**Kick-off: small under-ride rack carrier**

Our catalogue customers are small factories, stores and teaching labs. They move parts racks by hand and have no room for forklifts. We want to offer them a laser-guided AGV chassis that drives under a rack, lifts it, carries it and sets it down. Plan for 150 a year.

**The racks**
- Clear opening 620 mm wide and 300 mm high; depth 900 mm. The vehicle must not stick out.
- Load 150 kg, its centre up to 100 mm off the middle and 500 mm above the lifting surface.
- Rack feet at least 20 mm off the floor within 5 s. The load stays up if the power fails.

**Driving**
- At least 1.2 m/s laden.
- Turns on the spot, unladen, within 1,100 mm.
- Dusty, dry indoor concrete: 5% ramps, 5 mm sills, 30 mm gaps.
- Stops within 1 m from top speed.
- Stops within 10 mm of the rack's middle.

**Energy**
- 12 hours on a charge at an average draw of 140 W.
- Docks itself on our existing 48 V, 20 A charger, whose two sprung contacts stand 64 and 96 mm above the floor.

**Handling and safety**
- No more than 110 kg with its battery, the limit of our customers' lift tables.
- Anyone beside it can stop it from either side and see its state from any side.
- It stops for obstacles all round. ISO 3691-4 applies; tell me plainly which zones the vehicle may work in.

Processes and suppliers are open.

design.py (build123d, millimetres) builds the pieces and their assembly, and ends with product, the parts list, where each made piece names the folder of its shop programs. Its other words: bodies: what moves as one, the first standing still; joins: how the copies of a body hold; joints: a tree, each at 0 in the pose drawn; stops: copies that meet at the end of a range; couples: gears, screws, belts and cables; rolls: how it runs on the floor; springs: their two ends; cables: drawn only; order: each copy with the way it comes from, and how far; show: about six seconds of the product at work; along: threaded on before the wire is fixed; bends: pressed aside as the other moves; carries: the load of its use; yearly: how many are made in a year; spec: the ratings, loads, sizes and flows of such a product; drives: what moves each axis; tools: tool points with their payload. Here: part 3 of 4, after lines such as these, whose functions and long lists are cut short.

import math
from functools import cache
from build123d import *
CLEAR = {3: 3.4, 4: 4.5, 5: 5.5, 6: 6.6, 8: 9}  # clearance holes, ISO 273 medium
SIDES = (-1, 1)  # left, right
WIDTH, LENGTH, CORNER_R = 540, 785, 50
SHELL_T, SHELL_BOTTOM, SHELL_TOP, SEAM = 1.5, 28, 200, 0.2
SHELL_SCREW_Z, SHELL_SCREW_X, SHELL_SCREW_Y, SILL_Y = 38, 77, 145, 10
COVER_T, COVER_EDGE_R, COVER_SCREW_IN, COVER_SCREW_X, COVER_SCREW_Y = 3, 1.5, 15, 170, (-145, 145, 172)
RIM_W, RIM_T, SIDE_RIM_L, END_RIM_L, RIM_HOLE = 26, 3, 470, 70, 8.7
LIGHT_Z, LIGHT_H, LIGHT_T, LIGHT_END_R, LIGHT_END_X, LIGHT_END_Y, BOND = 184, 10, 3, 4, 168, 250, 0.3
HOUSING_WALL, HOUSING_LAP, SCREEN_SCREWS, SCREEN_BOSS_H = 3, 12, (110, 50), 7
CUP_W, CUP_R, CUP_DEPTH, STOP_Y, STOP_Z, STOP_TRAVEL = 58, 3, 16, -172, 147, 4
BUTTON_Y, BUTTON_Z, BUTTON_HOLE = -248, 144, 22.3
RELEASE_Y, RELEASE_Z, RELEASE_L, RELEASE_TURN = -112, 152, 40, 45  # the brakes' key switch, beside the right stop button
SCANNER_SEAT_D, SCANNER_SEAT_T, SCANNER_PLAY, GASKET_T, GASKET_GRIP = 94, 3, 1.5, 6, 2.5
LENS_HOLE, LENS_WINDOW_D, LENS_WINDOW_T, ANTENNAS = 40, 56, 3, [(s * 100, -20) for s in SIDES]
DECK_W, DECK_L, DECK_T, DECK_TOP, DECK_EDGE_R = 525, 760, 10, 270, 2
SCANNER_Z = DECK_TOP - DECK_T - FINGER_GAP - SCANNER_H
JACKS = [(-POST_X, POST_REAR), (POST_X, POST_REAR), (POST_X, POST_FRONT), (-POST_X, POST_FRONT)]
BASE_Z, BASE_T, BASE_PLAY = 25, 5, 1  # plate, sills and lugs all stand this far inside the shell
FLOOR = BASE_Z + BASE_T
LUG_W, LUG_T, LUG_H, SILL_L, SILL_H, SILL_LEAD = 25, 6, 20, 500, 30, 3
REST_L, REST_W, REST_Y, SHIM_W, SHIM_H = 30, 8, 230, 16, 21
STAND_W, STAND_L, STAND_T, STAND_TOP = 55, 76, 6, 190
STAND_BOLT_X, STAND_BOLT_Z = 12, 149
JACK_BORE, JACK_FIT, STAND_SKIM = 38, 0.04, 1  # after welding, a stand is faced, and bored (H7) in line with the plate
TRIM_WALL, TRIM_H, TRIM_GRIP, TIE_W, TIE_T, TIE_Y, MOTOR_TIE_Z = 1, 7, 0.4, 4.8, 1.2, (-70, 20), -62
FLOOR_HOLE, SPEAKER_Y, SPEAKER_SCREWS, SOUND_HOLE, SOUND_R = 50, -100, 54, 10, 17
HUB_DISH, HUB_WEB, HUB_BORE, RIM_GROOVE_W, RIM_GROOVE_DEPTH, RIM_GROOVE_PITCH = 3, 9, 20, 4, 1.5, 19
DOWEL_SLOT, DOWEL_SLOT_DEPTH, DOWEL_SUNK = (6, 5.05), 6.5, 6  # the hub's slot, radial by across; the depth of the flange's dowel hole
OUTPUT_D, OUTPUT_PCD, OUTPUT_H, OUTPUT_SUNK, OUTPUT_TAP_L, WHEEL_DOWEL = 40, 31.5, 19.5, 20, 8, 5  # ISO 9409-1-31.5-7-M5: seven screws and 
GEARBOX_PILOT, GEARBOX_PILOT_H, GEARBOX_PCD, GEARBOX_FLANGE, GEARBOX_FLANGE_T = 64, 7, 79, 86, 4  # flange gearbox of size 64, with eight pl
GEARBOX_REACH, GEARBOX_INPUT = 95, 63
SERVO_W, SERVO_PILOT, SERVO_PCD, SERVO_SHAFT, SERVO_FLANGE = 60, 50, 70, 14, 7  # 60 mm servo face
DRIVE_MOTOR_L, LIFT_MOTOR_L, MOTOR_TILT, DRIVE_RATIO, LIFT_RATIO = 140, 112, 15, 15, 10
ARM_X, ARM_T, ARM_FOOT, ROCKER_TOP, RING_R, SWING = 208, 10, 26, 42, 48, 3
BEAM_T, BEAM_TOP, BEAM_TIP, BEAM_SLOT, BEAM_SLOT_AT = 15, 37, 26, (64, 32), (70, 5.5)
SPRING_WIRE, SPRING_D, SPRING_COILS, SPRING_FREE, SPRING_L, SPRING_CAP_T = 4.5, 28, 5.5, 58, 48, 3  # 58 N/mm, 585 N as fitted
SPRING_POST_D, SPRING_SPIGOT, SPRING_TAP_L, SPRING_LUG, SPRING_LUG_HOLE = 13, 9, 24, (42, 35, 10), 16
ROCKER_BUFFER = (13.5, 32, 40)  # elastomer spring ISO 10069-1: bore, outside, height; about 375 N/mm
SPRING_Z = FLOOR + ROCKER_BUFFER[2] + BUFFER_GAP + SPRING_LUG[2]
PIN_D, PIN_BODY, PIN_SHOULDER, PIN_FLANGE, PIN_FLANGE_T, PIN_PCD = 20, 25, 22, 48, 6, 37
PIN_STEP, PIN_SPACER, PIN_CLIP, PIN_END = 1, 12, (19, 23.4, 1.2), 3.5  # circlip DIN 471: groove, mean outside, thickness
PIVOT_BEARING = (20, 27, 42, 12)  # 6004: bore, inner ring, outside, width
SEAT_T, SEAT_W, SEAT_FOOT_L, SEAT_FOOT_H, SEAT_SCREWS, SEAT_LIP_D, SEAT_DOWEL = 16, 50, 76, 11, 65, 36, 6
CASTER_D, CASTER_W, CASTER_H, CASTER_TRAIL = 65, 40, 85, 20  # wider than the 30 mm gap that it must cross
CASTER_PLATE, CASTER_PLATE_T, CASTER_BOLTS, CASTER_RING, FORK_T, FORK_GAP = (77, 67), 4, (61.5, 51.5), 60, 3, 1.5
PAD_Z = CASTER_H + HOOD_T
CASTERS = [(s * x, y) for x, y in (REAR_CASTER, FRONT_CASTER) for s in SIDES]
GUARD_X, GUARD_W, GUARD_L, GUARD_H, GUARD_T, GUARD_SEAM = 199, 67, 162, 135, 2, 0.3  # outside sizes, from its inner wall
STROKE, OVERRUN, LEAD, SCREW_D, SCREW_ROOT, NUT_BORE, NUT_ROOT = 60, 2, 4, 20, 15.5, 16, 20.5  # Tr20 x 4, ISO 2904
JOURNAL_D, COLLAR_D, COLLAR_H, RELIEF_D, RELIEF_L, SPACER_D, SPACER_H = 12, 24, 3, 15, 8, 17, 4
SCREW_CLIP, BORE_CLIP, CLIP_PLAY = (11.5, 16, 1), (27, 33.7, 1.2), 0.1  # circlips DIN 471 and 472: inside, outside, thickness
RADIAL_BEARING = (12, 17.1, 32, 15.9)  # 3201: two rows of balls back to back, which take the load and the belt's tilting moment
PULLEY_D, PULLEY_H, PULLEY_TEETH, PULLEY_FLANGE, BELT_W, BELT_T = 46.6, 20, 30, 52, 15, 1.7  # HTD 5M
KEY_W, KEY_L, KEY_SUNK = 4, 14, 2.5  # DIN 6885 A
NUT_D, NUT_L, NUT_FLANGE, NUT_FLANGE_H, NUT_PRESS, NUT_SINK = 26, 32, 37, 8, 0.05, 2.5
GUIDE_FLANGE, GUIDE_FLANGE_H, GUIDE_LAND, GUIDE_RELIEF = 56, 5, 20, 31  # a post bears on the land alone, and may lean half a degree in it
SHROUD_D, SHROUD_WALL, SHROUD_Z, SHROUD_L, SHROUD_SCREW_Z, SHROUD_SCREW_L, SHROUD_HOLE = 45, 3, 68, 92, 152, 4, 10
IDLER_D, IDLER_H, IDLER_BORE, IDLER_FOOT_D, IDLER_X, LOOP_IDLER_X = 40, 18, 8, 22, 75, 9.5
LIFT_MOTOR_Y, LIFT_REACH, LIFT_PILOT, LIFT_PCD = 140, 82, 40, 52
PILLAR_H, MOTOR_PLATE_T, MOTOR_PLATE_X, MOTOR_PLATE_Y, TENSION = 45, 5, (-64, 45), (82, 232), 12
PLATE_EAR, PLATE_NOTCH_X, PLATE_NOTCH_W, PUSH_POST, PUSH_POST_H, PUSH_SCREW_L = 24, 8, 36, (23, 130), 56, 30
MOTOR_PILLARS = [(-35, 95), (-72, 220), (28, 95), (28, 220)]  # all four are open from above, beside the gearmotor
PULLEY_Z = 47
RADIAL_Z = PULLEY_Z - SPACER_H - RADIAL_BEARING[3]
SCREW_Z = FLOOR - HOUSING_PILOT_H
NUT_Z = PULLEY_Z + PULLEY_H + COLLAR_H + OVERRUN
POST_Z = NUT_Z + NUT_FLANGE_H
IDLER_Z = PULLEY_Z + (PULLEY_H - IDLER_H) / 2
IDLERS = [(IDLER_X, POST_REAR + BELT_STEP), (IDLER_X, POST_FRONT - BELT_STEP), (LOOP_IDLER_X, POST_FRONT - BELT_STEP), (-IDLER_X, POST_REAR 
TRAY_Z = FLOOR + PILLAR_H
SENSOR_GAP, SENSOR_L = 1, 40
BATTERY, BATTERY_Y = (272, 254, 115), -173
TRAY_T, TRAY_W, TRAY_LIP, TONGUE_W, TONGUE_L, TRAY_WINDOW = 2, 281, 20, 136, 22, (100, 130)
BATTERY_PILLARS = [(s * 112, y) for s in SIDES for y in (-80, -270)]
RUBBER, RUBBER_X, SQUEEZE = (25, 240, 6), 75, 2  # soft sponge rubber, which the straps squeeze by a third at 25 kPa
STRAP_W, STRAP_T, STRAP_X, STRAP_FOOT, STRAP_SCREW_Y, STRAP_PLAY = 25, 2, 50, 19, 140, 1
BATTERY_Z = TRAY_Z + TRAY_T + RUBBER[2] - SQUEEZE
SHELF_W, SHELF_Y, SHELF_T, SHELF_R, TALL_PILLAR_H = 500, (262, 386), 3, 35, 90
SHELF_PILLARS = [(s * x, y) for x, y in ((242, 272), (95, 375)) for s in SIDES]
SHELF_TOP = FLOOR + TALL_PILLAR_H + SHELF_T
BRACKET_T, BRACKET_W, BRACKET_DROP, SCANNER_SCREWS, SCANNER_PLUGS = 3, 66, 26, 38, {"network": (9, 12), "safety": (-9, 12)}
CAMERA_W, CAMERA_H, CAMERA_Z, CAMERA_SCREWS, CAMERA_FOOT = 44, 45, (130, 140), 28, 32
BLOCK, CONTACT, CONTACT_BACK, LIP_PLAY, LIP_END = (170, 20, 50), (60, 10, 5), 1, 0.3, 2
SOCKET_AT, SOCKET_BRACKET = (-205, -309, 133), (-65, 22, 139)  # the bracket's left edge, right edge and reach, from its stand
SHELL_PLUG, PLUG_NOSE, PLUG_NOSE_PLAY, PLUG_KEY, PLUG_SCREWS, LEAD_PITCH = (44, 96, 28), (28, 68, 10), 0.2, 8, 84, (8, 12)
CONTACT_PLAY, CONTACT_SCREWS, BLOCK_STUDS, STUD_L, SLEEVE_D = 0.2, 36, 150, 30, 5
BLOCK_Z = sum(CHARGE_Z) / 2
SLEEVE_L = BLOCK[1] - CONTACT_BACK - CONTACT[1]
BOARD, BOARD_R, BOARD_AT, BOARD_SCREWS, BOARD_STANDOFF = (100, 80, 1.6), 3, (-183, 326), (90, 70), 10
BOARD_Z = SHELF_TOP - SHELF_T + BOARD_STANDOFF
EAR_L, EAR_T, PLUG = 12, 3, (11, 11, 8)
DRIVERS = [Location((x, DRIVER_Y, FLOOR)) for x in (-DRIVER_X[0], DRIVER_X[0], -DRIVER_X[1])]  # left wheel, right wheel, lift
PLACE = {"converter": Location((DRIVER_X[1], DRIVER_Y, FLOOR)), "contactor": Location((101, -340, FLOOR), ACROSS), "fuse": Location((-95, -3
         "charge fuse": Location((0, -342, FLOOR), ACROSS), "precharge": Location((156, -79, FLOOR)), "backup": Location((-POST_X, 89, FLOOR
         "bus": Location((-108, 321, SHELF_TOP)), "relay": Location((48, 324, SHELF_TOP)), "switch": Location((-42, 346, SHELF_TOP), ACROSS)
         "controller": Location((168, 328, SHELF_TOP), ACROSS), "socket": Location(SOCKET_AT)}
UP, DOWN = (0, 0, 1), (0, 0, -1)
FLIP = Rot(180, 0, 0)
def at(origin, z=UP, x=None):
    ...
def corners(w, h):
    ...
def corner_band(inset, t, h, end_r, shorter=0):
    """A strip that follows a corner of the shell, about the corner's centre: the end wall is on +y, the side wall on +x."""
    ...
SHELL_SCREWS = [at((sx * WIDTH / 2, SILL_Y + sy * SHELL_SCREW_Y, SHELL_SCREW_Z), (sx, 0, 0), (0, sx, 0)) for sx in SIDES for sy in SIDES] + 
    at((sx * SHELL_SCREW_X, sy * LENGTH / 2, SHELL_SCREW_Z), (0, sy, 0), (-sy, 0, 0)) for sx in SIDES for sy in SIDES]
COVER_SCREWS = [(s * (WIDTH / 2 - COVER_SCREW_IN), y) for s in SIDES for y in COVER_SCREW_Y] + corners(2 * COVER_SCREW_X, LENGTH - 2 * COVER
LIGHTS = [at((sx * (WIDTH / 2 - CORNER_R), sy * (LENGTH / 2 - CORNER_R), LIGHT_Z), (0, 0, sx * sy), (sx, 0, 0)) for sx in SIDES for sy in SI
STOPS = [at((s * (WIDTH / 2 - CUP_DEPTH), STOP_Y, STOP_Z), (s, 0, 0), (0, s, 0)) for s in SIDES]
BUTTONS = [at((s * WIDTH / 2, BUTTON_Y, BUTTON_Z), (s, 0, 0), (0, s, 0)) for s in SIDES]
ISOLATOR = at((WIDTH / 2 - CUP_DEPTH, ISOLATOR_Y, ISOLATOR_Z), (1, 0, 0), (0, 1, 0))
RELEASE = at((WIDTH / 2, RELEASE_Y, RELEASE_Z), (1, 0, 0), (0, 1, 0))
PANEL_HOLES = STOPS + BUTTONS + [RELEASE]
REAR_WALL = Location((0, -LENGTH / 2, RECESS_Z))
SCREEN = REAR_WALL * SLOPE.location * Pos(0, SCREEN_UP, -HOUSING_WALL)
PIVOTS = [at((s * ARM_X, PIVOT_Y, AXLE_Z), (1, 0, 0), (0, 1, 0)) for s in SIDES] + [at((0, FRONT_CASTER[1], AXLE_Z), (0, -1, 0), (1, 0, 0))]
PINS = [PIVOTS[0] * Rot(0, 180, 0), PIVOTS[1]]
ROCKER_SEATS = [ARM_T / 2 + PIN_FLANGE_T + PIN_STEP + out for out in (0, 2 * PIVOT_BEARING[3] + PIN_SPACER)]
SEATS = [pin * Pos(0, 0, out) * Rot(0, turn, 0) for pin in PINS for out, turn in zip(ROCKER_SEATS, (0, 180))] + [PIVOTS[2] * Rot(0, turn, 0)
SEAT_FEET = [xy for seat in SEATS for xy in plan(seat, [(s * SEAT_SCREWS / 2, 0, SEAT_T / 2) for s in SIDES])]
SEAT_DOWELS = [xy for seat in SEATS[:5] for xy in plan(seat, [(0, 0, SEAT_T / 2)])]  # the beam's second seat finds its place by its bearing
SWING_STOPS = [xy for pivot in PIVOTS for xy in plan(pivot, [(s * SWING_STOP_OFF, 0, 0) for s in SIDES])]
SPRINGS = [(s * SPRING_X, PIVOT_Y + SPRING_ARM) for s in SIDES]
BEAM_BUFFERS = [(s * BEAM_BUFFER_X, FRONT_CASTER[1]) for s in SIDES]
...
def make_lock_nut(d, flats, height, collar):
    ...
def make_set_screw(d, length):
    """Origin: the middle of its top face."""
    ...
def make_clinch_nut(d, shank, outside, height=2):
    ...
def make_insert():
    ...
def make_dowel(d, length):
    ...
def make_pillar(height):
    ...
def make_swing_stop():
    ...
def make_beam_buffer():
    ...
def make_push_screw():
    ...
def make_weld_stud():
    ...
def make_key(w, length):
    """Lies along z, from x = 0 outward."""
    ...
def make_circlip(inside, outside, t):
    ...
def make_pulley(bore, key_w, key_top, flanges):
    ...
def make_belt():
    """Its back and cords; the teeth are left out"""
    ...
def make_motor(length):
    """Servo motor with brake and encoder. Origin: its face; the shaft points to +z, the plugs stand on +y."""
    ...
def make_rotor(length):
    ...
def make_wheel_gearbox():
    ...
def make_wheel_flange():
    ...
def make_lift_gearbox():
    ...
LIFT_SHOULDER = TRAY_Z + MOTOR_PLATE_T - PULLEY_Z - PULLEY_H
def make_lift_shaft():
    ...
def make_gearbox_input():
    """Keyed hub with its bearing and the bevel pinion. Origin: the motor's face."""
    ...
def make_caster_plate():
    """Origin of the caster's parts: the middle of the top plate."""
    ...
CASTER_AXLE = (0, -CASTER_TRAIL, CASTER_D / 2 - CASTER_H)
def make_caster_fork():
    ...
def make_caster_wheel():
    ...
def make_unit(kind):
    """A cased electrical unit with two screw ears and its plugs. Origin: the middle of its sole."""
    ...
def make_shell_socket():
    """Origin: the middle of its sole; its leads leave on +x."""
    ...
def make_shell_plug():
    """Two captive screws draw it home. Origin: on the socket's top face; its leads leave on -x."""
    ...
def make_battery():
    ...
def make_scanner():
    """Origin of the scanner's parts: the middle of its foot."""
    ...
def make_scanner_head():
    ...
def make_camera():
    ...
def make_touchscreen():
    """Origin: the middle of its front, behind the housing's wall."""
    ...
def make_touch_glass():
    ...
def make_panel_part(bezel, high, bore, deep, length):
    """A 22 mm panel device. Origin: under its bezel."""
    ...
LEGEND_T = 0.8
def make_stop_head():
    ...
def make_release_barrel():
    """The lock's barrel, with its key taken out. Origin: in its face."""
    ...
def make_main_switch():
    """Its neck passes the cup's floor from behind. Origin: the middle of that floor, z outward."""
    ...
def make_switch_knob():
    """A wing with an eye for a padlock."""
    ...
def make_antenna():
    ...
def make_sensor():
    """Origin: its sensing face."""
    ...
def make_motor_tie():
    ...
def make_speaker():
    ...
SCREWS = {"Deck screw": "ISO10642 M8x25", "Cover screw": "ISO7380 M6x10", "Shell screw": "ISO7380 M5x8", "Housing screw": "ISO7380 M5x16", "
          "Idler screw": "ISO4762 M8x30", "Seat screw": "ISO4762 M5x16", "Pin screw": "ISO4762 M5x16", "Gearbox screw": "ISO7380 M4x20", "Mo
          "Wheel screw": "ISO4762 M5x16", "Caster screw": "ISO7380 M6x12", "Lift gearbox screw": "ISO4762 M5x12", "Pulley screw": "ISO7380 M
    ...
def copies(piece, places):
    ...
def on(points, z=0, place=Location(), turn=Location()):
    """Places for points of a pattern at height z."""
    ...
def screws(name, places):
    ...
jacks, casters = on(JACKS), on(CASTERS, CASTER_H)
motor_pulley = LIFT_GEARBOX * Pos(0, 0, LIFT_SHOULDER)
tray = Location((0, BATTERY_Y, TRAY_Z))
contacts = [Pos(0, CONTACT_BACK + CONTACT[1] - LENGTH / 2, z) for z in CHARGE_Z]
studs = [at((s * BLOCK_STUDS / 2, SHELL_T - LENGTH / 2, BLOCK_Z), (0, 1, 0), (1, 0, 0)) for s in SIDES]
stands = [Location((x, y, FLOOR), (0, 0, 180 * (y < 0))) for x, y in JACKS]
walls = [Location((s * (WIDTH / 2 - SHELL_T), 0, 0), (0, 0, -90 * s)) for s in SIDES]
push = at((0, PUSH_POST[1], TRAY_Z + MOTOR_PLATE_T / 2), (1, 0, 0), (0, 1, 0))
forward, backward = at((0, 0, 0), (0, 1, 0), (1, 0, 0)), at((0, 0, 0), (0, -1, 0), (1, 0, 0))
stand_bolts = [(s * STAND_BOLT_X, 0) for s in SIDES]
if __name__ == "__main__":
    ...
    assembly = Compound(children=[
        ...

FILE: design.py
        GUARDS[1] * make_wheel_guard(),  # Wheel guard-1
        *screws("Guard screw", on(GUARD_FEET, FLOOR + GUARD_T)),  # Guard screw

        Location((0, 0, 0)) * make_shell(),  # Shell-1
        *copies(make_side_rim(), [walls[0] * Pos(0, 0, SHELL_TOP), walls[1] * Location((0, 0, SHELL_TOP - RIM_T), (0, 180, 0))]),  # Side rim
        *copies(make_shell_rest(), [Pos(0, SILL_Y + s * REST_Y, FLOOR + SILL_H) * wall for wall in walls for s in SIDES]),  # Shell rest
        *copies(make_end_rim(), [Location((x, y, SHELL_TOP), (0, 0, 180 * (y < 0))) for x, y in corners(2 * COVER_SCREW_X, LENGTH - 2 * SHELL_T)]),  # End rim
        *copies(make_clinch_nut(6, RIM_HOLE, 11, 4), on(COVER_SCREWS, SHELL_TOP - RIM_T, turn=FLIP)),  # Rim nut
        *copies(make_stop_cup(), STOPS + [ISOLATOR]),  # Stop cup
        *copies(make_shell_shim(), [p * Pos(0, 0, -SHELL_T) for p in SHELL_SCREWS]),  # Shell shim
        *screws("Shell screw", SHELL_SCREWS),  # Shell screw
        REAR_WALL * make_screen_housing(),  # Screen housing-1
        *copies(make_insert(), on(corners(*SCREEN_SCREWS), -SCREEN_BOSS_H, SCREEN, FLIP)),  # Screen insert
        SCREEN * make_touchscreen(),  # Touchscreen-1
        SCREEN * make_touch_glass(),  # Touch glass-1
        *screws("Screen screw", on(corners(*SCREEN_SCREWS), -SCREEN_BOSS_H - 2, SCREEN, FLIP)),  # Screen screw
        *copies(make_light_diffuser(), LIGHTS),  # Light diffuser
        *copies(corner_band(LIGHT_T, 2.5, 8, 1, 3), LIGHTS),  # LED strip
        *copies(make_ring(BUTTON_HOLE, 54, LEGEND_T), STOPS),  # Stop legend
        *copies(make_panel_part(28, 3, 14.1, 7 + STOP_TRAVEL, 32), [p * Pos(0, 0, LEGEND_T) for p in STOPS]),  # Stop switch
        *copies(make_stop_head(), [p * Pos(0, 0, LEGEND_T) for p in STOPS]),  # Stop head

        BUTTONS[0] * make_panel_part(25, 2, 16, 6, 30),  # Start button-1
        BUTTONS[0] * Pos(0, 0, -4) * make_dowel(16, 6),  # Start lens-1
        BUTTONS[1] * make_panel_part(27, 3, 16, 14, 30),  # Charging socket-1
        RELEASE * make_panel_part(27, 3, 16.1, 20, RELEASE_L),  # Release switch-1
        RELEASE * Pos(0, 0, 3) * make_release_barrel(),  # Release barrel-1
        ISOLATOR * make_main_switch(),  # Main switch-1
        ISOLATOR * make_switch_knob(),  # Switch knob-1
        *copies(make_nut(22, 26, 4), [p * Pos(0, 0, -SHELL_T) * FLIP for p in PANEL_HOLES] + [ISOLATOR]),  # Panel nut
        Location((0, 0, SHELL_TOP)) * make_cover(),  # Cover-1
        Location((0, 0, SHELL_TOP + COVER_T)) * make_lens_window(),  # Lens window-1
        *screws("Cover screw", on(COVER_SCREWS, SHELL_TOP + COVER_T)),  # Cover screw
        *copies(make_antenna(), on(ANTENNAS, SHELL_TOP + COVER_T)),  # Antenna
        *copies(make_nut(10, 16, 5), on(ANTENNAS, SHELL_TOP, turn=FLIP)),  # Antenna nut
        Location((0, 0, DECK_TOP)) * make_deck(),  # Deck-1
        *screws("Deck screw", on(JACKS, DECK_TOP)),  # Deck screw

        *copies(make_rocker(), PIVOTS[:2]),  # Rocker
        PIVOTS[2] * make_caster_beam(),  # Caster beam-1
        *copies(make_caster_pad(), on(CASTERS, PAD_Z)),  # Caster pad
        *copies(make_caster_hood(), on(CASTERS, CASTER_H, turn=FLIP)),  # Caster hood
        *copies(make_spring_post(), on(SPRINGS, FLOOR)),  # Spring post
        *copies(make_ring(*ROCKER_BUFFER), on(SPRINGS, FLOOR)),  # Rocker buffer
        *copies(make_spring_lug(), [Location((x, y, SPRING_Z - SPRING_LUG[2]), (0, 0, 180 * (x < 0))) for x, y in SPRINGS]),  # Spring lug
        *copies(make_traction_spring(), on(SPRINGS, SPRING_Z)),  # Traction spring
        *copies(make_ring(CLEAR[8], SPRING_D, SPRING_CAP_T), on(SPRINGS, SPRING_Z + SPRING_L)),  # Spring cap
        *screws("Spring screw", on(SPRINGS, SPRING_Z + SPRING_L + SPRING_CAP_T)),  # Spring screw
        *copies(make_beam_buffer(), on(BEAM_BUFFERS, FLOOR)),  # Beam buffer
        PIVOTS[2] * make_pivot_pin(),  # Pivot pin-1
        *screws("Pin screw", on(PIN_BOLTS, -BEAM_T / 2 - PIN_FLANGE_T, PIVOTS[2], FLIP)),  # Pin screw
        *copies(make_rocker_pin(), PINS),  # Rocker pin
        *screws("Rocker screw", [q for p in PINS for q in on(PIN_BOLTS, -ARM_T / 2, p, FLIP)]),  # Rocker screw
        *copies(make_ring(PIN_D + 0.2, PIN_BODY, PIN_SPACER), [p * Pos(0, 0, ROCKER_SEATS[0] + PIVOT_BEARING[3]) for p in PINS]),  # Pin spacer
        *copies(make_circlip(*PIN_CLIP), [p * Pos(0, 0, ROCKER_SEATS[1]) for p in PINS]),  # Pin circlip
        *copies(make_pivot_seat(), SEATS),  # Pivot seat
        *copies(make_inner_ring(PIVOT_BEARING), SEATS),  # Pivot bearing inner
        *copies(make_outer_ring(PIVOT_BEARING), SEATS),  # Pivot bearing outer
        *copies(make_dowel(SEAT_DOWEL, 12), on(SEAT_DOWELS, BASE_Z)),  # Seat dowel
        *screws("Seat screw", on(SEAT_FEET, FLOOR + SEAT_FOOT_H)),  # Seat screw
        *copies(make_swing_stop(), on(SWING_STOPS, FLOOR)),  # Swing stop
        *copies(make_caster_plate(), casters),  # Caster plate
        *copies(make_caster_fork(), casters),  # Caster fork
        *copies(make_caster_wheel(), [p * at(CASTER_AXLE, (1, 0, 0), (0, 1, 0)) for p in casters]),  # Caster wheel
        *screws("Caster screw", [q for p in casters for q in on(corners(*CASTER_BOLTS), -CASTER_PLATE_T, p, FLIP)]),  # Caster screw
        *copies(make_wheel_gearbox(), GEARBOXES),  # Wheel gearbox
        *copies(make_gearbox_input(), MOTORS[:2]),  # Wheel gearbox input
        *copies(make_wheel_flange(), [p * Pos(0, 0, -OUTPUT_SUNK) for p in GEARBOXES]),  # Wheel gearbox output
        *screws("Gearbox screw", [q for p in GEARBOXES for q in on(GEARBOX_BOLTS, ARM_T, p)]),  # Gearbox screw
        *copies(make_lock_nut(4, 7, 3.2, 1.8), [q for p in GEARBOXES for q in on(GEARBOX_BOLTS, -GEARBOX_FLANGE_T, p, FLIP)]),  # Gearbox nut
        *copies(make_motor(DRIVE_MOTOR_L), MOTORS[:2]),  # Wheel motor
        *copies(make_rotor(DRIVE_MOTOR_L), MOTORS[:2]),  # Wheel motor rotor
        *screws("Motor screw", [q for p in MOTORS for q in on(SERVO_BOLTS, -SERVO_FLANGE, p, FLIP)]),  # Motor screw
        *copies(make_motor_tie(), [p * Pos(0, 0, MOTOR_TIE_Z) for p in MOTORS[:2]]),  # Motor tie
        *copies(make_wheel_hub(), WHEELS),  # Wheel hub
        *copies(make_tyre(), WHEELS),  # Tyre
        *copies(make_dowel(WHEEL_DOWEL, 12), [p * Pos(OUTPUT_PCD / 2, 0, HUB_FACE - DOWEL_SUNK) for p in WHEELS]),  # Wheel dowel
        *screws("Wheel screw", [q for p in WHEELS for q in on(WHEEL_BOLTS, HUB_FACE + HUB_WEB, p)]),  # Wheel screw

        *copies(make_screw_housing(), on(JACKS, FLOOR)),  # Screw housing
        *screws("Housing screw", [q for p in jacks for q in on(JACK_BOLTS, BASE_Z, p, FLIP)]),  # Housing screw
        *copies(make_inner_ring(RADIAL_BEARING), on(JACKS, RADIAL_Z)),  # Radial bearing inner
        *copies(make_outer_ring(RADIAL_BEARING), on(JACKS, RADIAL_Z)),  # Radial bearing outer
        *copies(make_circlip(*BORE_CLIP), on(JACKS, PULLEY_Z - SPACER_H)),  # Bore circlip
        *copies(make_ring(JOURNAL_D + 0.1, SPACER_D, SPACER_H), on(JACKS, PULLEY_Z - SPACER_H)),  # Pulley spacer
        *copies(make_lift_screw(), on(JACKS, SCREW_Z)),  # Lift screw
        *copies(make_key(KEY_W, KEY_L), [p * Pos(JOURNAL_D / 2 - KEY_SUNK, 0, SCREW_Z + KEY_Z) for p in jacks]),  # Key
        *copies(make_circlip(*SCREW_CLIP), on(JACKS, RADIAL_Z, turn=FLIP)),  # Circlip
        *copies(make_pulley(JOURNAL_D + 0.02, KEY_W, JOURNAL_D / 2 - KEY_SUNK + KEY_W, (1, PULLEY_H - 2)), on(JACKS, PULLEY_Z)),  # Screw pulley
        *copies(make_lift_nut(), on(JACKS, NUT_Z)),  # Lift nut
        *copies(make_lift_post(), on(JACKS, POST_Z)),  # Lift post
        *copies(make_post_guide(), on(JACKS, STAND_TOP)),  # Post guide
        *screws("Guide screw", [q for p in jacks for q in on(JACK_BOLTS, STAND_TOP + GUIDE_FLANGE_H, p)]),  # Guide screw
        *copies(make_post_wiper(), on(JACKS, STAND_TOP + GUIDE_FLANGE_H)),  # Post wiper
        *copies(make_screw_shroud(), [p * Pos(0, 0, SHROUD_Z - FLOOR) for p in stands]),  # Screw shroud
        *copies(make_set_screw(4, SHROUD_SCREW_L), [p * at((s * ((JACK_BORE - JACK_FIT) / 2 + SHROUD_SCREW_L), 0, SHROUD_SCREW_Z), (s, 0, 0)) for p in jacks for s in SIDES]),  # Shroud screw
        Location((0, 0, PULLEY_Z + PULLEY_H / 2)) * make_belt(),  # Belt-1
        *copies(make_idler_post(), on(IDLERS, FLOOR)),  # Idler post
        *copies(make_ring(IDLER_BORE + 0.02, 16, IDLER_H), on(IDLERS, IDLER_Z)),  # Idler bearing
        *copies(make_ring(16.1, IDLER_D, IDLER_H, 0.5), on(IDLERS, IDLER_Z)),  # Idler
        *screws("Idler screw", on(IDLERS, IDLER_Z + IDLER_H)),  # Idler screw
        *copies(make_pillar(PILLAR_H), on(MOTOR_PILLARS + BATTERY_PILLARS, FLOOR)),  # Pillar
        Location((0, 0, TRAY_Z)) * make_lift_motor_plate(),  # Lift motor plate-1
        *copies(make_ring(5.3, 10, 1), on(MOTOR_PILLARS, TRAY_Z + MOTOR_PLATE_T)),  # Tension washer
        *screws("Tension screw", on(MOTOR_PILLARS, TRAY_Z + MOTOR_PLATE_T + 1)),  # Tension screw
        Location((*PUSH_POST, FLOOR)) * make_push_post(),  # Push post-1
        push * Pos(0, 0, PLATE_NOTCH_X + PUSH_SCREW_L) * make_push_screw(),  # Push screw-1
        push * Pos(0, 0, PUSH_POST[0] + LUG_T / 2) * make_nut(5, 8, 4.7),  # Push nut-1
        LIFT_GEARBOX * make_lift_gearbox(),  # Lift gearbox-1
        MOTORS[2] * make_gearbox_input(),  # Lift gearbox input-1
        LIFT_GEARBOX * make_lift_shaft(),  # Lift gearbox output-1
        *screws("Lift gearbox screw", on(LIFT_BOLTS, MOTOR_PLATE_T, LIFT_GEARBOX)),  # Lift gearbox screw
        MOTORS[2] * make_motor(LIFT_MOTOR_L),  # Lift motor-1
        MOTORS[2] * make_rotor(LIFT_MOTOR_L),  # Lift motor rotor-1
        motor_pulley * make_pulley(SERVO_SHAFT, 5, SERVO_SHAFT / 2 + 2, (1,)),  # Motor pulley-1
        motor_pulley * Pos(0, 0, PULLEY_H) * make_ring(6.4, 18, 1.6),  # Pulley washer-1
        *screws("Pulley screw", [motor_pulley * Pos(0, 0, PULLEY_H + 1.6)]),  # Pulley screw
        *copies(make_sensor(), SENSORS),  # Lift sensor
        *copies(make_nut(8, 13, 4), [p * Pos(0, 0, (STAND_L - NUT_FLANGE) / 2 - SENSOR_GAP) for p in SENSORS]),  # Sensor nut

        tray * make_battery_tray(),  # Battery tray-1
        *screws("Tray screw", on(BATTERY_PILLARS, TRAY_Z + TRAY_T)),  # Tray screw
        *copies(make_clinch_nut(5, 6.4, 8.7), on(STRAP_BOLTS, 0, tray, FLIP)),  # Tray nut
        *copies(make_battery_pad(), on([(s * RUBBER_X, 0) for s in SIDES], TRAY_T, tray)),  # Battery pad
        Location((0, BATTERY_Y, BATTERY_Z)) * make_battery(),  # Battery-1
        *copies(make_battery_strap(), on([(s * STRAP_X, 0) for s in SIDES], TRAY_T, tray)),  # Battery strap
        *screws("Strap screw", on(STRAP_BOLTS, TRAY_T + STRAP_T, tray)),  # Strap screw
        at((0, -LENGTH / 2, BLOCK_Z), (0, -1, 0), (1, 0, 0)) * make_charge_block(),  # Charge block-1
        *copies(make_charge_contact(), contacts),  # Charge contact
        *screws("Contact screw", [p * Pos(s * CONTACT_SCREWS / 2, SLEEVE_L + 2) * forward for p in contacts for s in SIDES]),  # Contact screw
        *copies(make_ring(3.2, SLEEVE_D, SLEEVE_L), [p * Pos(s * CONTACT_SCREWS / 2, 0) * forward for p in contacts for s in SIDES]),  # Contact sleeve
        *copies(make_ring(3.2, 8, 2), [p * Pos(-s * CONTACT_SCREWS / 2, SLEEVE_L) * forward for p, s in zip(contacts, SIDES)]),  # Contact terminal
        *copies(make_ring(3.2, 8, 2), [p * Pos(s * CONTACT_SCREWS / 2, SLEEVE_L) * forward for p, s in zip(contacts, SIDES)]),  # Contact washer
        *copies(make_weld_stud(), studs),  # Block stud
        *copies(make_ring(5.3, 10, 1), [p * Pos(0, 0, BLOCK[1] - SHELL_T) for p in studs]),  # Block washer
        *copies(make_nut(5, 8, 4.7), [p * Pos(0, 0, BLOCK[1] - SHELL_T + 1) for p in studs]),  # Block nut
        *copies(make_unit("driver"), DRIVERS),  # Servo driver
        PLACE["converter"] * make_unit("converter"),  # Converter-1
        PLACE["contactor"] * make_unit("contactor"),  # Contactor-1
        PLACE["fuse"] * make_unit("fuse"),  # Main fuse-1
        PLACE["charge fuse"] * make_unit("charge fuse"),  # Charge fuse-1
        PLACE["precharge"] * make_unit("precharge"),  # Precharge unit-1
        PLACE["backup"] * make_unit("backup"),  # Backup supply-1
        *screws("Ear screw", on(FLOOR_EARS, FLOOR + EAR_T)),  # Ear screw
        Location((0, SPEAKER_Y, FLOOR)) * make_speaker(),  # Speaker-1
        *screws("Speaker screw", on(SPEAKER_BOLTS, FLOOR + 4)),  # Speaker screw
        *copies(make_pillar(TALL_PILLAR_H), on(SHELF_PILLARS, FLOOR)),  # Tall pillar
        Location((0, 0, SHELF_TOP)) * make_electronics_shelf(),  # Electronics shelf-1
        *screws("Shelf screw", on(SHELF_PILLARS, SHELF_TOP)),  # Shelf screw
        *copies(make_clinch_nut(4, 5.4, 7.9), on(SHELF_EARS, SHELF_TOP - SHELF_T, turn=FLIP)),  # Shelf nut
        PLACE["bus"] * make_unit("bus"),  # Bus block-1
        PLACE["relay"] * make_unit("relay"),  # Safety relay-1
        PLACE["switch"] * make_unit("switch"),  # Network switch-1
        PLACE["controller"] * make_unit("controller"),  # Controller-1
        *screws("Unit screw", on(SHELF_EARS, SHELF_TOP + EAR_T)),  # Unit screw
        *copies(make_ring(3, 4.2, BOARD_STANDOFF, 0.1), on(BOARD_POSTS, SHELF_TOP - SHELF_T)),  # Board standoff
        Location((*BOARD_AT, BOARD_Z)) * make_io_board(),  # IO board-1
        *screws("Board screw", on(BOARD_POSTS, BOARD_Z + BOARD[2])),  # Board screw
        BRACKETS[0] * make_front_scanner_bracket(),  # Front scanner bracket-1
        BRACKETS[1] * make_rear_scanner_bracket(),  # Rear scanner bracket-1
        *screws("Bracket screw", [q for p in BRACKETS for q in on(stand_bolts, STAND_BOLT_Z - SCANNER_Z, p * Pos(0, BRACKET_T), forward)]),  # Bracket screw
        SOCKET_MOUNT * make_socket_bracket(),  # Socket bracket-1
        *screws("Bracket screw", on(stand_bolts, STAND_BOLT_Z - SOCKET_AT[2], SOCKET_MOUNT * Pos(0, -BRACKET_T), backward)),  # Bracket screw
        *copies(make_clinch_nut(4, 5.4, 7.9), on(SOCKET_EARS, SOCKET_AT[2] - BRACKET_T, turn=FLIP)),  # Shelf nut
        PLACE["socket"] * make_shell_socket(),  # Shell socket-1
        *screws("Unit screw", on(SOCKET_EARS, SOCKET_AT[2] + EAR_T)),  # Unit screw
        PLACE["socket"] * Pos(0, 0, SOCKET_H) * make_shell_plug(),  # Shell plug-1
        *screws("Plug screw", on(PLUG_BOLTS, SOCKET_H + SHELL_PLUG[2], PLACE["socket"])),  # Plug screw
        *copies(make_scanner_seat(), [p * Pos(0, 0, SHELL_TOP - SCANNER_Z) for p in SCANNER_PLACES]),  # Scanner seat
        *copies(make_scanner_gasket(), [p * Pos(0, 0, SHELL_TOP - SCANNER_SEAT_T - SCANNER_Z) for p in SCANNER_PLACES]),  # Scanner gasket
        *copies(make_scanner(), SCANNER_PLACES),  # Scanner
        *copies(make_scanner_head(), SCANNER_PLACES),  # Scanner head
        *screws("Scanner screw", [q for p in SCANNER_PLACES for q in on(corners(SCANNER_SCREWS, SCANNER_SCREWS), -BRACKET_T, p, FLIP)]),  # Scanner screw
        Location((0, 0, FLOOR)) * make_camera_bracket(),  # Camera bracket-1
        *screws("Foot screw", on(CAMERA_FEET, FLOOR + BRACKET_T)),  # Foot screw
        *copies(make_camera(), CAMERAS),  # Code camera
        *screws("Camera screw", [Pos(x, CAMERA_W / 2 + BRACKET_T, z) * forward for x, z in CAMERA_BOLTS]),  # Camera screw
    ])


def each(name, count, set_no=0):
    """The names of count copies; set_no picks a later set of as many."""
    return [f"{name}-{set_no * count + k + 1}" for k in range(count)]


def one(number, *names):
    return [f"{name}-{number + 1}" for name in names]


def point(place, *p):
    return [round(v, 3) for v in (place * Pos(*p)).position] if p else [round(v, 3) for v in place.position]


def way(place, *v):
    return [round(b - a, 5) for a, b in zip(place.position, (place * Pos(*(v or UP))).position)]


def put(names, coming_from=UP, travel=200):
    return {"put": [names] if isinstance(names, str) else names, "from": list(coming_from), "travel": travel}


def first(names):
    return {"put": [names] if isinstance(names, str) else names}


def made(name, material, finish):
    return {name: {"folder": name.lower().replace(" ", "_"), "material": material, "finish": finish}}


def female(d, pitch, points, z0, z1, place=Location()):
    return [{"male": False, "d": d, "pitch": pitch, "from": point(place, x, y, z0), "to": point(place, x, y, z1)} for x, y in points]


def male(d, pitch, z0, z1):
    return [{"male": True, "d": d, "pitch": pitch, "from": [0, 0, z0], "to": [0, 0, z1]}]


def bought(name, finish, grams=None, threads=None, material=None):
    return {key: value for key, value in (("bought", name), ("finish", finish), ("grams", grams), ("threads", threads), ("material", material)) if value}


SHELL_PAINT, FRAME_PAINT, BLACK = "#bfd6d9 paint", "#4a5056 paint", "black plastic"
SIDE_NAMES, CASTER_NAMES = ("left", "right"), ("rear left", "rear right", "front left", "front right")
ARMS = ("left rocker", "right rocker", "front beam")
WHEEL_GEARBOX = "right-angle planetary gearbox, size 64, 15:1, output flange ISO 9409-1-31.5-7-M5 on taper bearings with lip seal, 44 N m peak"
LIFT_REDUCER = "right-angle planetary gearbox, size 60, 10:1, keyed 14 mm shaft, sealed"
WHEEL_MOTOR = "servo motor 48 V 400 W, 1.27 N m, 3000 rpm, with spring brake and SIL 2 sine-cosine encoder"
LIFT_MOTOR = "servo motor 48 V 200 W, 0.64 N m, 3000 rpm, with spring brake and 17-bit encoder"
CASTER = "swivel castor 65 x 40, polyurethane, ball bearings, 150 kg"
STOP_BUTTON = "emergency stop button 22 mm, three NC contacts, 24 V 3 A, twist to release"
SCANNER = "laser scanner for mapping and obstacles, 50 x 50 x 70, 270 degrees, with field and fault outputs, field select inputs, Ethernet, 24 V 4 W"
JACK_BEARING = "double-row angular contact ball bearing 3201-2RS, 12 x 32 x 15.9, greased for life"
MAIN_SWITCH = "battery isolator switch 22 mm, 60 V 100 A, lockable, with an auxiliary contact that closes when it is off"
RELEASE_SWITCH = "key switch 22 mm, spring return (hold to run), key free only at rest, one NO and one NC contact, 24 V 3 A"
adapter = lambda reach: female(5, 0.8, SERVO_BOLTS, 0, -12, at((0, GEARBOX_INPUT, -reach), (0, 1, 0), (1, 0, 0)))

PIECES = {
    **made("Deck", "aluminium 6061-T6", "#4e5857 paint"), **made("Cover", "aluminium 5052-H32", "#272e2f paint"), **made("Shell", "steel DC01", SHELL_PAINT),
    **made("Side rim", "mild steel S235", SHELL_PAINT), **made("End rim", "mild steel S235", SHELL_PAINT), **made("Stop cup", "steel DC01", SHELL_PAINT),
    **made("Screen housing", "PA12", SHELL_PAINT), **made("Light diffuser", "acrylic", "#fffbea plastic"),
    **made("Base plate", "mild steel S235", FRAME_PAINT), **made("Lift stand", "mild steel S235", FRAME_PAINT), **made("Bulkhead", "mild steel S235", FRAME_PAINT),
    **made("Shell lug", "mild steel S235", FRAME_PAINT), **made("Side sill", "mild steel S235", FRAME_PAINT),
    **made("Cable trough", "steel DC01", "zinc steel"), **made("Wheel guard", "aluminium 5052-H32", "aluminium"), **made("Left wheel guard", "aluminium 5052-H32", "aluminium"),
    **made("Rocker", "mild steel S235", "zinc steel"), **made("Caster beam", "mild steel S235", "zinc steel"), **made("Caster pad", "mild steel S235", "zinc steel"),
    **made("Pivot pin", "steel C45", "blackened steel"), **made("Pivot seat", "aluminium 6061-T6", "aluminium"), **made("Wheel hub", "aluminium 6061-T6", "aluminium"),
    **made("Tyre", "TPU", "#b5651d rubber"), **made("Screw housing", "aluminium 6061-T6", "aluminium"), **made("Lift screw", "steel C45", "steel"),
    **made("Lift nut", "phosphor bronze", "bronze"), **made("Lift post", "steel C45", "chrome"), **made("Post guide", "phosphor bronze", "bronze"),
    **made("Idler post", "mild steel S235", FRAME_PAINT), **made("Lift motor plate", "mild steel S235", "zinc steel"), **made("Battery tray", "steel DC01", "zinc steel"),
    **made("Battery pad", "foam", "black rubber"), **made("Battery strap", "steel DC01", "zinc steel"), **made("Electronics shelf", "aluminium 5052-H32", "aluminium"),
    **made("Front scanner bracket", "aluminium 5052-H32", "aluminium"), **made("Rear scanner bracket", "aluminium 5052-H32", "aluminium"),
    **made("Scanner seat", "aluminium 5052-H32", "#e3cf3c paint"),
    **made("Camera bracket", "aluminium 5052-H32", "aluminium"), **made("Charge block", "acetal (POM)", BLACK), **made("Charge contact", "copper", "nickel"),

    **made("IO board", "FR4", "green plastic"), **made("Rocker pin", "steel C45", "blackened steel"), **made("Shell rest", "mild steel S235", SHELL_PAINT),
    **made("Trough lug", "mild steel S235", FRAME_PAINT), **made("Push post", "mild steel S235", FRAME_PAINT), **made("Cross bar", "mild steel S235", FRAME_PAINT),
    **made("Shell shim", "galvanised steel DX51D", "zinc steel"),
    **made("Post wiper", "felt", "black felt"), **made("Scanner gasket", "foam", "black rubber"), **made("Lens window", "acrylic", "clear"),
    **made("Caster hood", "aluminium 5052-H32", "aluminium"), **made("Screw shroud", "aluminium 6063-T6", "aluminium"), **made("Socket bracket", "aluminium 5052-H32", "aluminium"),
    **made("Spring post", "mild steel S235", FRAME_PAINT), **made("Spring lug", "mild steel S235", "zinc steel"), **made("Traction spring", "spring steel", "zinc steel"),
    **{name: {"bought": size} for name, size in SCREWS.items()},
    **{name: bought(SCREWS[name], "zinc steel") for name in ("Deck screw", "Shell screw")},
    "Screen insert": {"bought": "INSERT M3x4"}, "Seat dowel": {"bought": "ISO2338 6x12"}, "Wheel dowel": {"bought": "ISO2338 5x12"},
    "Tension washer": {"bought": "ISO7089 M5"}, "Sensor nut": {"bought": "ISO4035 M8x1"}, "Antenna nut": {"bought": "ISO4035 M10x1"},
    "Rim nut": {"bought": "CLINCH M6"}, "Tray nut": {"bought": "CLINCH M5"}, "Shelf nut": {"bought": "CLINCH M4"}, "Board standoff": {"bought": "STANDOFF M3x10"},
    "Pivot bearing inner": {"bought": "BEARING 6004"}, "Pivot bearing outer": {"bought": "BEARING 6004"},
    "Radial bearing inner": bought(JACK_BEARING, "steel", 14), "Radial bearing outer": bought(JACK_BEARING, "steel", 44),
    "Pulley spacer": bought("ground spacer ring 12 x 17 x 4", "steel"), "Pin spacer": bought("ground spacer ring 20 x 25 x 12", "steel"),
    "Push screw": {"bought": "ISO4017 M5x30"}, "Push nut": {"bought": "ISO4032 M5"}, "Block nut": {"bought": "ISO4032 M5"}, "Block washer": {"bought": "ISO7089 M5"},
    "Block stud": bought("weld stud ISO 13918 M5 x 30", "steel", threads=male(5, 0.8, 3, STUD_L), material="mild steel S235"),
    "Pulley washer": bought("large washer ISO 7093 M6", "zinc steel"), "Contact washer": bought("thick washer 3.2 x 8 x 2", "brass"),
    "Contact terminal": bought("ring terminal M3, 4 mm2, with its washer", "tin", material="copper"), "Contact sleeve": bought("spacer 5 x 3.2 x 9", "brass"),
    "Edge trim": {**bought("push-on edge trim for 2 mm sheet", BLACK, material="PVC"), "flexible": True},
    "Trough tie": bought("releasable cable tie 4.8 x 200", BLACK, material="PA6"), "Motor tie": bought("heat-stabilised cable tie 4.8 x 300", BLACK, material="PA6"),
    "Key": bought("parallel key DIN 6885 A 4 x 4 x 14", "steel"),
    **{name: {**bought(f"circlip {size}", "blackened steel", material="spring steel"), "flexible": True}
       for name, size in (("Circlip", "DIN 471 12 x 1"), ("Pin circlip", "DIN 471 20 x 1.2"), ("Bore circlip", "DIN 472 32 x 1.2"))},
    "Panel nut": bought("panel nut M22 x 1", "brass", 5, female(22, 1, [(0, 0)], 0, 4)),
    "Swing stop": bought("hardened steel rest button, hexagon 12 x 15, with M5 stud", "blackened steel", 15, male(5, 0.8, 0, -6)),
    "Rocker buffer": bought("elastomer buffer ISO 10069-1, 32 x 13.5 x 40, polyurethane 90 Shore A", "#b5651d rubber", 33, material="TPU"),
    "Beam buffer": bought("buffer 25 x 20, polyurethane 80 Shore A, on a steel base with M6 stud", "#b5651d rubber", 20, male(6, 1, 0, -6), "TPU"),
    "Spring cap": bought("large washer ISO 7094 M8", "zinc steel"), "Gearbox nut": {"bought": "ISO10511 M4"}, "Shroud screw": {"bought": f"ISO4026 M4x{SHROUD_SCREW_L}"},
    "Shell socket": bought("modular harness connector, base with female contacts, 6 poles of 40 A and 36 of 5 A, 60 V", "grey plastic", 210,
                           female(4, 0.7, PLUG_BOLTS, SOCKET_H, SOCKET_H - PLUG_NOSE[2])),
    "Shell plug": bought("modular harness connector, keyed hood with male contacts and cable clamp, 6 poles of 40 A and 36 of 5 A, 60 V", "grey plastic", 170),
    "Pillar": bought("hexagon pillar M5 x 45, male-female, steel", "zinc steel", 28, male(5, 0.8, 0, -6) + female(5, 0.8, [(0, 0)], PILLAR_H, PILLAR_H - 14)),
    "Tall pillar": bought("hexagon pillar M5 x 90, male-female, steel", "zinc steel", 58, male(5, 0.8, 0, -6) + female(5, 0.8, [(0, 0)], TALL_PILLAR_H, TALL_PILLAR_H - 14)),
    "Caster plate": bought(CASTER, "zinc steel", 170), "Caster fork": bought(CASTER, "zinc steel", 230), "Caster wheel": bought(CASTER, "#a5301f rubber", 200),
    "Wheel gearbox": bought(WHEEL_GEARBOX, "#30343a paint", 1350, adapter(GEARBOX_REACH)),
    "Wheel gearbox input": bought(WHEEL_GEARBOX, "steel", 120),
    "Wheel gearbox output": bought(WHEEL_GEARBOX, "steel", 530, female(5, 0.8, WHEEL_BOLTS, OUTPUT_H + OUTPUT_SUNK, OUTPUT_H + OUTPUT_SUNK - OUTPUT_TAP_L)),
    "Lift gearbox": bought(LIFT_REDUCER, "#30343a paint", 1250, female(5, 0.8, LIFT_BOLTS, 0, -10) + adapter(LIFT_REACH)),
    "Lift gearbox input": bought(LIFT_REDUCER, "steel", 120),
    "Lift gearbox output": bought(LIFT_REDUCER, "steel", 290, female(6, 1, [(0, 0)], LIFT_SHOULDER + PULLEY_H - 0.5, LIFT_SHOULDER + PULLEY_H - 14)),
    "Wheel motor": bought(WHEEL_MOTOR, "black paint", 1400), "Wheel motor rotor": bought(WHEEL_MOTOR, "steel", 330),
    "Lift motor": bought(LIFT_MOTOR, "black paint", 1100), "Lift motor rotor": bought(LIFT_MOTOR, "steel", 280),
    "Screw pulley": bought("timing pulley HTD 5M, 30 teeth, 15 wide, two flanges, bore 12 with keyway", "aluminium", 75),
    "Motor pulley": bought("timing pulley HTD 5M, 30 teeth, 15 wide, one flange, bore 14 with keyway", "aluminium", 70),
    "Belt": bought("timing belt HTD 2300-5M-15", "black rubber", 140, material="rubber CR"),
    "Idler": bought("smooth belt idler 40 x 18 with ball bearings, bore 8", "aluminium", 60), "Idler bearing": bought("smooth belt idler 40 x 18 with ball bearings, bore 8", "steel", 18),
    "Lift sensor": bought("inductive proximity sensor M8 x 1, 24 V PNP, 2 mm on all metals (factor 1)", "nickel", 15, male(8, 1, 0, SENSOR_L - 5)),
    "Battery": bought("LiFePO4 battery pack 48 V 35 Ah with BMS protection, thermistor, wake input and switched charge port, 60 A", "#27508f paint", 15000),
    "Servo driver": bought("servo driver 48 V, 12 A rated, 36 A peak, CAN, SS1 and STO inputs, encoder feed-through, braking resistor, 24 V logic supply, brake output with release input", "#22262a paint", 380),
    "Converter": bought("DC-DC converter 48 V to 24 V 100 W, fused", "aluminium", 400), "Contactor": bought("DC contactor 48 V 100 A, coil 24 V 3 W, with mirror contact", BLACK, 190),
    "Main fuse": bought("two-way fuse holder with fuses 58 V 30 A and 5 A", BLACK, 70), "Bus block": bought("two-pole distribution block 48 V 100 A", "grey plastic", 80),
    "Safety relay": bought("configurable safety relay 24 V 5 W, PL e, with a safe speed, ramp and curve monitor for two encoders, "
                           "ten two-channel inputs, reset and feedback inputs, twelve timed outputs, a serial port for fail-safe messages",
                           "yellow plastic", 380),
    "Charge fuse": bought("two-way charge inlet 60 V with a 25 A fuse and an ideal diode in each way", BLACK, 90),
    "Precharge unit": bought("precharge relay 48 V with a 22 ohm resistor and mirror contact, coil 24 V", "aluminium", 110),
    "Backup supply": bought("DC UPS module 24 V 2 A with 0.6 Ah NiMH store, fused outputs", "#3b4652 paint", 320),
    "Main switch": bought(MAIN_SWITCH, BLACK, 110, male(22, 1, 6, -SHELL_T)), "Switch knob": bought(MAIN_SWITCH, "#b3261e plastic", 8),
    "Release switch": bought(RELEASE_SWITCH, "#4c6a66 paint", 45, male(22, 1, 0, -14)), "Release barrel": bought(RELEASE_SWITCH, "nickel", 20),
    "Network switch": bought("five-port Ethernet switch 24 V, passes power to its ports", "#3b4652 paint", 130),
    "Controller": bought("AGV navigation controller 24 V 12 W with inertial unit, Wi-Fi and CAN", "#6d7780 paint", 650),
    "Scanner": bought(SCANNER, "#5b86a5 paint", 60, female(3, 0.5, corners(SCANNER_SCREWS, SCANNER_SCREWS), 0, 8)), "Scanner head": bought(SCANNER, BLACK, 90),
    "Code camera": bought("code reading camera 24 V 3 W with ring light, Ethernet", "black paint", 140,
                          female(4, 0.7, [(s * CAMERA_SCREWS / 2, CAMERA_H / 2) for s in SIDES], -CAMERA_W / 2, 8 - CAMERA_W / 2, Plane.XZ.location)),
    "Touchscreen": bought("touchscreen 3.5 inch, 24 V 2 W", BLACK, 120), "Touch glass": bought("touchscreen 3.5 inch, 24 V 2 W", "#b7cfc2 plastic", 10, material="glass"),
    "LED strip": bought("self-adhesive LED strip 24 V 2 W in a silicone sleeve", "white plastic", 6, material="silicone"),
    "Stop legend": bought("emergency stop legend ring 22 mm", "#d9d23a plastic", 2), "Stop switch": bought(STOP_BUTTON, BLACK, 35, male(22, 1, 0, -14)),
    "Stop head": bought(STOP_BUTTON, "#7d1626 plastic", 12),
    # The start button's lens is drawn fixed; it moves 2 mm within the button
    "Start button": bought("lit push button 22 mm, two NO contacts, 24 V", "#4c6a66 paint", 30, male(22, 1, 0, -14)), "Start lens": bought("lit push button 22 mm, two NO contacts, 24 V", "#35e08a plastic", 2),
    "Charging socket": bought("panel socket 22 mm, two poles, 58 V 20 A", BLACK, 25, male(22, 1, 0, -14)),
    "Antenna": bought("flat Wi-Fi antenna with M10 stud", BLACK, 25, male(10, 1, 0, -12)), "Speaker": bought("speaker 66 mm, 8 ohm 5 W", BLACK, 110),
}

BODIES = {"frame": ["Base plate-1"], "deck": ["Deck-1", *each("Deck screw", 4), *each("Lift post", 4), *each("Lift nut", 4)]}
JOINTS = [{"name": "lift", "type": "slide", "on": "frame", "moves": "deck", "at": [0, 0, DECK_TOP], "axis": UP, "range": [0, STROKE]}]
JOINS, STOPS_AT, COUPLES = [], [], []
RIMS = [strip for strip in each("Side rim", 2) for _ in COVER_SCREW_Y] + each("End rim", 4)  # the strip under each cover screw


def hinge(name, carrier, place, axis, members, **more):
    BODIES[name] = members
    JOINTS.append({"name": name, "type": "hinge", "on": carrier, "moves": name, "at": point(place), "axis": list(axis), **more})


def caster_parts(k):
    return one(k, "Caster pad", "Caster hood", "Caster plate") + each("Caster screw", 4, k)


for k, arm in enumerate(ARMS):
    if k == 2:
        plate, pin, carried = "Caster beam-1", "Pivot pin-1", caster_parts(2) + caster_parts(3) + each("Pin screw", 4)
    else:
        plate, pin = one(k, "Rocker", "Rocker pin")
        carried = (caster_parts(k) + one(k, "Wheel gearbox", "Wheel motor", "Motor tie", "Pin spacer", "Pin circlip", "Spring lug")
                   + each("Rocker screw", 4, k) + each("Gearbox screw", len(GEARBOX_BOLTS), k) + each("Gearbox nut", len(GEARBOX_BOLTS), k) + each("Motor screw", 4, k))
        JOINS += [[f"Pin circlip-{k + 1}", pin, "snap"], [f"Spring lug-{k + 1}", plate, "weld"]]  # MIG fillets
    hinge(arm, "frame", PIVOTS[k], way(PIVOTS[k]), [plate, pin, *each("Pivot bearing inner", 2, k), *carried], range=[-SWING, SWING],
          holds_by="load")  # the floor under its two wheels sets it
    STOPS_AT += [{"joint": arm, "at": end, "between": [plate, stop]} for end, stop in zip((SWING, -SWING), each("Swing stop", 2, k))]
    JOINS += [[ring, pin, "press"] for ring in each("Pivot bearing inner", 2, k)]
hinge("main switch", "frame", ISOLATOR, way(ISOLATOR), ["Switch knob-1"], range=[0, 90], holds_by=["Switch knob-1", "Main switch-1"])
hinge("brake release", "frame", RELEASE, way(RELEASE, *DOWN), ["Release barrel-1"], range=[0, RELEASE_TURN], holds_by="hand")  # it springs back when the key is let go
for k, side in enumerate(SIDE_NAMES):
    hinge(f"{side} wheel", ARMS[k], WHEELS[k], (-1, 0, 0), one(k, "Wheel hub", "Tyre", "Wheel gearbox output", "Wheel dowel") + each("Wheel screw", len(WHEEL_BOLTS), k))
    hinge(f"{side} rotor", ARMS[k], MOTORS[k], way(MOTORS[k]), one(k, "Wheel motor rotor", "Wheel gearbox input"))
    COUPLES.append({"follows": f"{side} rotor", "drive": f"{side} wheel", "ratio": SIDES[k] * DRIVE_RATIO, "between": one(k, "Wheel gearbox input", "Wheel gearbox output"), "unit": True})
    JOINS += [one(k, "Tyre", "Wheel hub") + ["overmould"]]
    JOINS += [one(k, "Motor tie", "Wheel motor") + ["tie"], *[[tie, f"Cable trough-{k + 1}", "tie"] for tie in each("Trough tie", 2, k)],
              *[[trim, f"Cable trough-{k + 1}", "clamp"] for trim in each("Edge trim", 2, k)]]
    BODIES[f"{side} stop"] = one(k, "Stop head")
    JOINTS.append({"name": f"{side} stop", "type": "slide", "on": "frame", "moves": f"{side} stop", "at": point(STOPS[k]), "axis": way(STOPS[k], *DOWN), "range": [0, STOP_TRAVEL],
                   "holds_by": one(k, "Stop head", "Stop switch")})
for k, name in enumerate(CASTER_NAMES):
    top = Pos(*CASTERS[k], CASTER_H)
    hinge(f"{name} swivel", ARMS[min(k, 2)], top, UP, one(k, "Caster fork"))
    hinge(f"{name} caster", f"{name} swivel", top * Pos(*CASTER_AXLE), (-1, 0, 0), one(k, "Caster wheel"))
    JOINS.append([f"Caster pad-{k + 1}", "Caster beam-1" if k > 1 else f"Rocker-{k + 1}", "weld"])  # MIG fillets
hinge("lift pulley", "frame", LIFT_GEARBOX, UP, one(0, "Motor pulley", "Lift gearbox output", "Pulley washer", "Pulley screw"))
hinge("lift rotor", "frame", MOTORS[2], way(MOTORS[2]), one(0, "Lift motor rotor", "Lift gearbox input"))
for k in range(4):
    hinge(f"screw {k + 1}", "frame", Pos(*JACKS[k], PULLEY_Z), UP, one(k, "Lift screw", "Key", "Circlip", "Screw pulley", "Radial bearing inner", "Pulley spacer"))
    hinge(f"idler {k + 1}", "frame", Pos(*IDLERS[k], IDLER_Z), UP, one(k, "Idler"))
    JOINS += [one(k, "Lift nut", "Lift post") + ["press"], one(k, "Radial bearing outer", "Screw housing") + ["press"], one(k, "Radial bearing inner", "Lift screw") + ["press"],
              one(k, "Bore circlip", "Screw housing") + ["snap"], one(k, "Circlip", "Lift screw") + ["snap"], [f"Lift stand-{k + 1}", "Base plate-1", "weld"],
              one(k, "Trough lug", "Lift stand") + ["weld"], [f"Light diffuser-{k + 1}", "Shell-1", "glue"], one(k, "LED strip", "Light diffuser") + ["glue"],
              [f"Screen insert-{k + 1}", "Screen housing-1", "press"]]  # knurled, and set with heat
COUPLES += [{"follows": "screw 1", "drive": "lift", "ratio": -360 / LEAD, "between": ["Lift screw-1", "Lift nut-1"]},
            *[{"follows": f"screw {k + 1}", "drive": "screw 1", "between": [f"Screw pulley-{k + 1}", "Screw pulley-1"], "belt": "Belt-1"} for k in range(1, 4)],
            {"follows": "lift pulley", "drive": "screw 1", "between": ["Motor pulley-1", "Screw pulley-1"], "belt": "Belt-1"},
            *[{"follows": f"idler {k + 1}", "drive": "lift pulley", "between": [f"Idler-{k + 1}", "Motor pulley-1"], "belt": "Belt-1", "crossed": True} for k in range(4)],
            {"follows": "lift rotor", "drive": "lift pulley", "ratio": LIFT_RATIO, "between": one(0, "Lift gearbox input", "Lift gearbox output"), "unit": True}]
JOINS += [*[[name, "Base plate-1", "weld"] for name in ["Bulkhead-1", "Cross bar-1", "Push post-1", *each("Shell lug", 4), *each("Side sill", 2), *each("Idler post", 4), *each("Spring post", 2)]],  # MIG fillets; sills and lugs have theirs on the inner side
          *[[tie, stand, "weld"] for k, tie in enumerate(("Cross bar-1", "Bulkhead-1")) for stand in each("Lift stand", 2, k)],
          *[[name, "Shell-1", "weld"] for name in each("Side rim", 2) + each("End rim", 4) + each("Stop cup", 3) + each("Shell rest", 4)],  # TIG stitches, from inside
          *[[name, "Shell-1", "weld"] for name in each("Block stud", 2)],  # capacitor discharge, which leaves the outside unmarked
          *[[name, "Cover-1", "glue"] for name in ["Lens window-1", *each("Scanner seat", 2)]], *[one(k, "Scanner gasket", "Scanner seat") + ["glue"] for k in range(2)],
          *[[nut, strip, "press"] for nut, strip in zip(each("Rim nut", len(RIMS)), RIMS)],
          ["Screen housing-1", "Shell-1", "glue"],
          *[one(k, "Pivot bearing outer", "Pivot seat") + ["press"] for k in range(6)],
          *[[name, "Base plate-1", "press"] for name in each("Seat dowel", 5)],  # m6 in reamed holes, with retaining compound
          *[[name, "Battery tray-1", "glue"] for name in each("Battery pad", 2)], *[[name, "Battery tray-1", "press"] for name in each("Tray nut", 4)],
          *[[name, "Electronics shelf-1", "press"] for name in each("Shelf nut", 8) + each("Board standoff", 4)], *[[name, "Socket bracket-1", "press"] for name in each("Shelf nut", 2, 4)]]


def gearmotor(k, kind, number):
    """The motor goes onto its gearbox, shaft first."""
    back = way(MOTORS[k], *DOWN)
    return [put(one(number, f"{kind} motor", f"{kind} motor rotor"), back, 60), put(each("Motor screw", 4, k), back, 150)]


def arm_steps(k):
    """A rocker or the beam is built aside, with all that it carries."""
    ends = (2, 3) if k == 2 else (k,)
    steps = [first("Caster beam-1" if k == 2 else f"Rocker-{k + 1}"), put([f"Caster pad-{n + 1}" for n in ends], DOWN, 100)]
    if k == 2:
        steps += [put("Pivot pin-1", way(PIVOTS[k], *DOWN), 60), put(each("Pin screw", 4), way(PIVOTS[k], *DOWN), 50)]
    else:
        steps += [put(f"Spring lug-{k + 1}", way(PINS[k]), 30), put(f"Rocker pin-{k + 1}", way(PINS[k]), 30), put(each("Rocker screw", 4, k), way(PINS[k], *DOWN), 50)]
    for n, follower in ((2 * k, "Pin spacer"), (2 * k + 1, "Pin circlip")):  # a seat is pressed on by its bearing's inner ring, through its lip
        steps += [{"group": f"seat {n + 1}", "steps": [first(f"Pivot seat-{n + 1}"), put(one(n, "Pivot bearing outer", "Pivot bearing inner"), way(SEATS[n], *DOWN), 30)]},
                  put(f"@seat {n + 1}", way(SEATS[n] if k == 2 else PINS[k]), 50)]
        if k < 2:
            steps.append(put(one(k, follower), way(PINS[k]), 40))
    for n in ends:
        steps += [put(f"Caster hood-{n + 1}", DOWN, 100), put(one(n, "Caster plate", "Caster fork", "Caster wheel"), DOWN, 100), put(each("Caster screw", 4, n), DOWN, 100)]
    if k < 2:
        out = way(GEARBOXES[k])
        steps += [put(one(k, "Wheel gearbox", "Wheel gearbox input", "Wheel gearbox output"), way(GEARBOXES[k], *DOWN), 60), put(each("Gearbox screw", len(GEARBOX_BOLTS), k), out, 40),
                  *[{"put": [nut], "path": [way(GEARBOXES[k], 0, 0, -15), way(GEARBOXES[k], 4 * x, 4 * y, 0)]} for nut, (x, y) in zip(each("Gearbox nut", len(GEARBOX_BOLTS), k), GEARBOX_BOLTS)],
                  *gearmotor(k, "Wheel", k),
                  {"group": f"wheel {k + 1}", "steps": [first(f"Wheel hub-{k + 1}"), {"put": [f"Tyre-{k + 1}"], "in_place": "poured"}]},  # the melt is injected round the hub, into its grooves and knurl
                  put(f"Wheel dowel-{k + 1}", out, 30), put(f"@wheel {k + 1}", out, 60), put(each("Wheel screw", len(WHEEL_BOLTS), k), out, 60)]
    return [{"group": ARMS[k], "steps": steps}, put(f"@{ARMS[k]}"), put(each("Seat screw", 4, k))]


def jack_steps(k):
    """A jack is built on the bench, where a drift through the housing's lip backs the inner ring as the screw is pressed in. It goes under its stand in one piece."""
    inboard = -math.copysign(70, JACKS[k][0])
    return [{"group": f"keyed screw {k + 1}", "steps": [first(f"Lift screw-{k + 1}"), put(f"Key-{k + 1}", (1, 0, 0), 20), put(f"Screw pulley-{k + 1}", DOWN, 60),
                                                         put(f"Pulley spacer-{k + 1}", DOWN, 40)]},
            {"group": f"jack {k + 1}", "steps": [first(f"Screw housing-{k + 1}"), put(one(k, "Radial bearing outer", "Radial bearing inner"), UP, 30), put(f"Bore circlip-{k + 1}", UP, 20),
                                                  put(f"@keyed screw {k + 1}", UP, 40), put(f"Circlip-{k + 1}", DOWN, 20),
                                                  put(f"Screw shroud-{k + 1}", UP, 110)]},  # it lies on the pulley until it is raised onto the guide
            {"put": [f"@jack {k + 1}"], "path": [[0, 0, 10], [inboard, 0, 0], [0, 0, 200]]}, put(each("Housing screw", 4, k), DOWN, 25)]


def post_steps(k):
    """The posts are levelled with their flats along y, by the belt's teeth (0.13 mm each), before it is tensioned."""
    return [{"group": f"post {k + 1}", "steps": [first(f"Lift post-{k + 1}"), put(f"Lift nut-{k + 1}", DOWN, 40)]},
            {**put(f"@post {k + 1}", UP, 128), "lead": LEAD, "at": [*JACKS[k], NUT_Z]}, put(f"Post guide-{k + 1}"), put(each("Guide screw", 4, k)), put(f"Post wiper-{k + 1}"),
            *[put(screw, (s, 0, 0), 20) for screw, s in zip(each("Shroud screw", 2, k), SIDES)]]


def scanner_steps(k, bracket):
    out = way(BRACKETS[k], 0, 1, 0)
    return [{"group": f"scanner {k + 1}", "steps": [first(bracket), put(one(k, "Scanner", "Scanner head"), UP, 40), put(each("Scanner screw", 4, k), DOWN, 60)]},
            put(f"@scanner {k + 1}"), put(each("Bracket screw", 2, k), out, 150)]


def rim_steps(strip):
    nuts = [nut for nut, holder in zip(each("Rim nut", len(RIMS)), RIMS) if holder == strip]
    return [{"group": f"{strip} with nuts", "steps": [first(strip), put(nuts, DOWN, 20)]}, put(f"@{strip} with nuts", UP, 30)]


def wall_steps(k):
    out, inward = way(STOPS[k]), way(STOPS[k], *DOWN)
    return [put(f"Stop legend-{k + 1}", out, 40), put(one(k, "Stop switch", "Stop head"), out, 70), put(["Start button-1", "Start lens-1"] if k == 0 else "Charging socket-1", out, 50),
            put([f"Panel nut-{k + 1}", f"Panel nut-{k + 3}"], inward, 50)]


BEHIND_SCREEN, FORWARD, BACKWARD = way(SCREEN, *DOWN), (0, 1, 0), (0, -1, 0)
ORDER = [
    first("Base plate-1"), put(each("Lift stand", 4)), put(["Bulkhead-1", "Cross bar-1"]),
    put(each("Shell lug", 4) + each("Side sill", 2) + each("Idler post", 4) + each("Spring post", 2) + each("Trough lug", 4) + ["Push post-1"]),
    put(each("Seat dowel", 5) + each("Swing stop", 6) + each("Rocker buffer", 2) + each("Beam buffer", 2)),
    *[step for k in range(4) for step in jack_steps(k)],
    put(each("Idler", 4) + each("Idler bearing", 4)), put(each("Idler screw", 4)),
    {"put": ["Belt-1"], "in_place": "wound"},  # an endless belt, laid in slack; it is changed from above, with the posts spun off and the motor plate lifted
    *[step for k in range(4) for step in post_steps(k)],
    put(each("Lift sensor", 2), BACKWARD, 60), put(each("Sensor nut", 2), BACKWARD, 60),
    put(each("Pillar", 8) + each("Tall pillar", 4)),
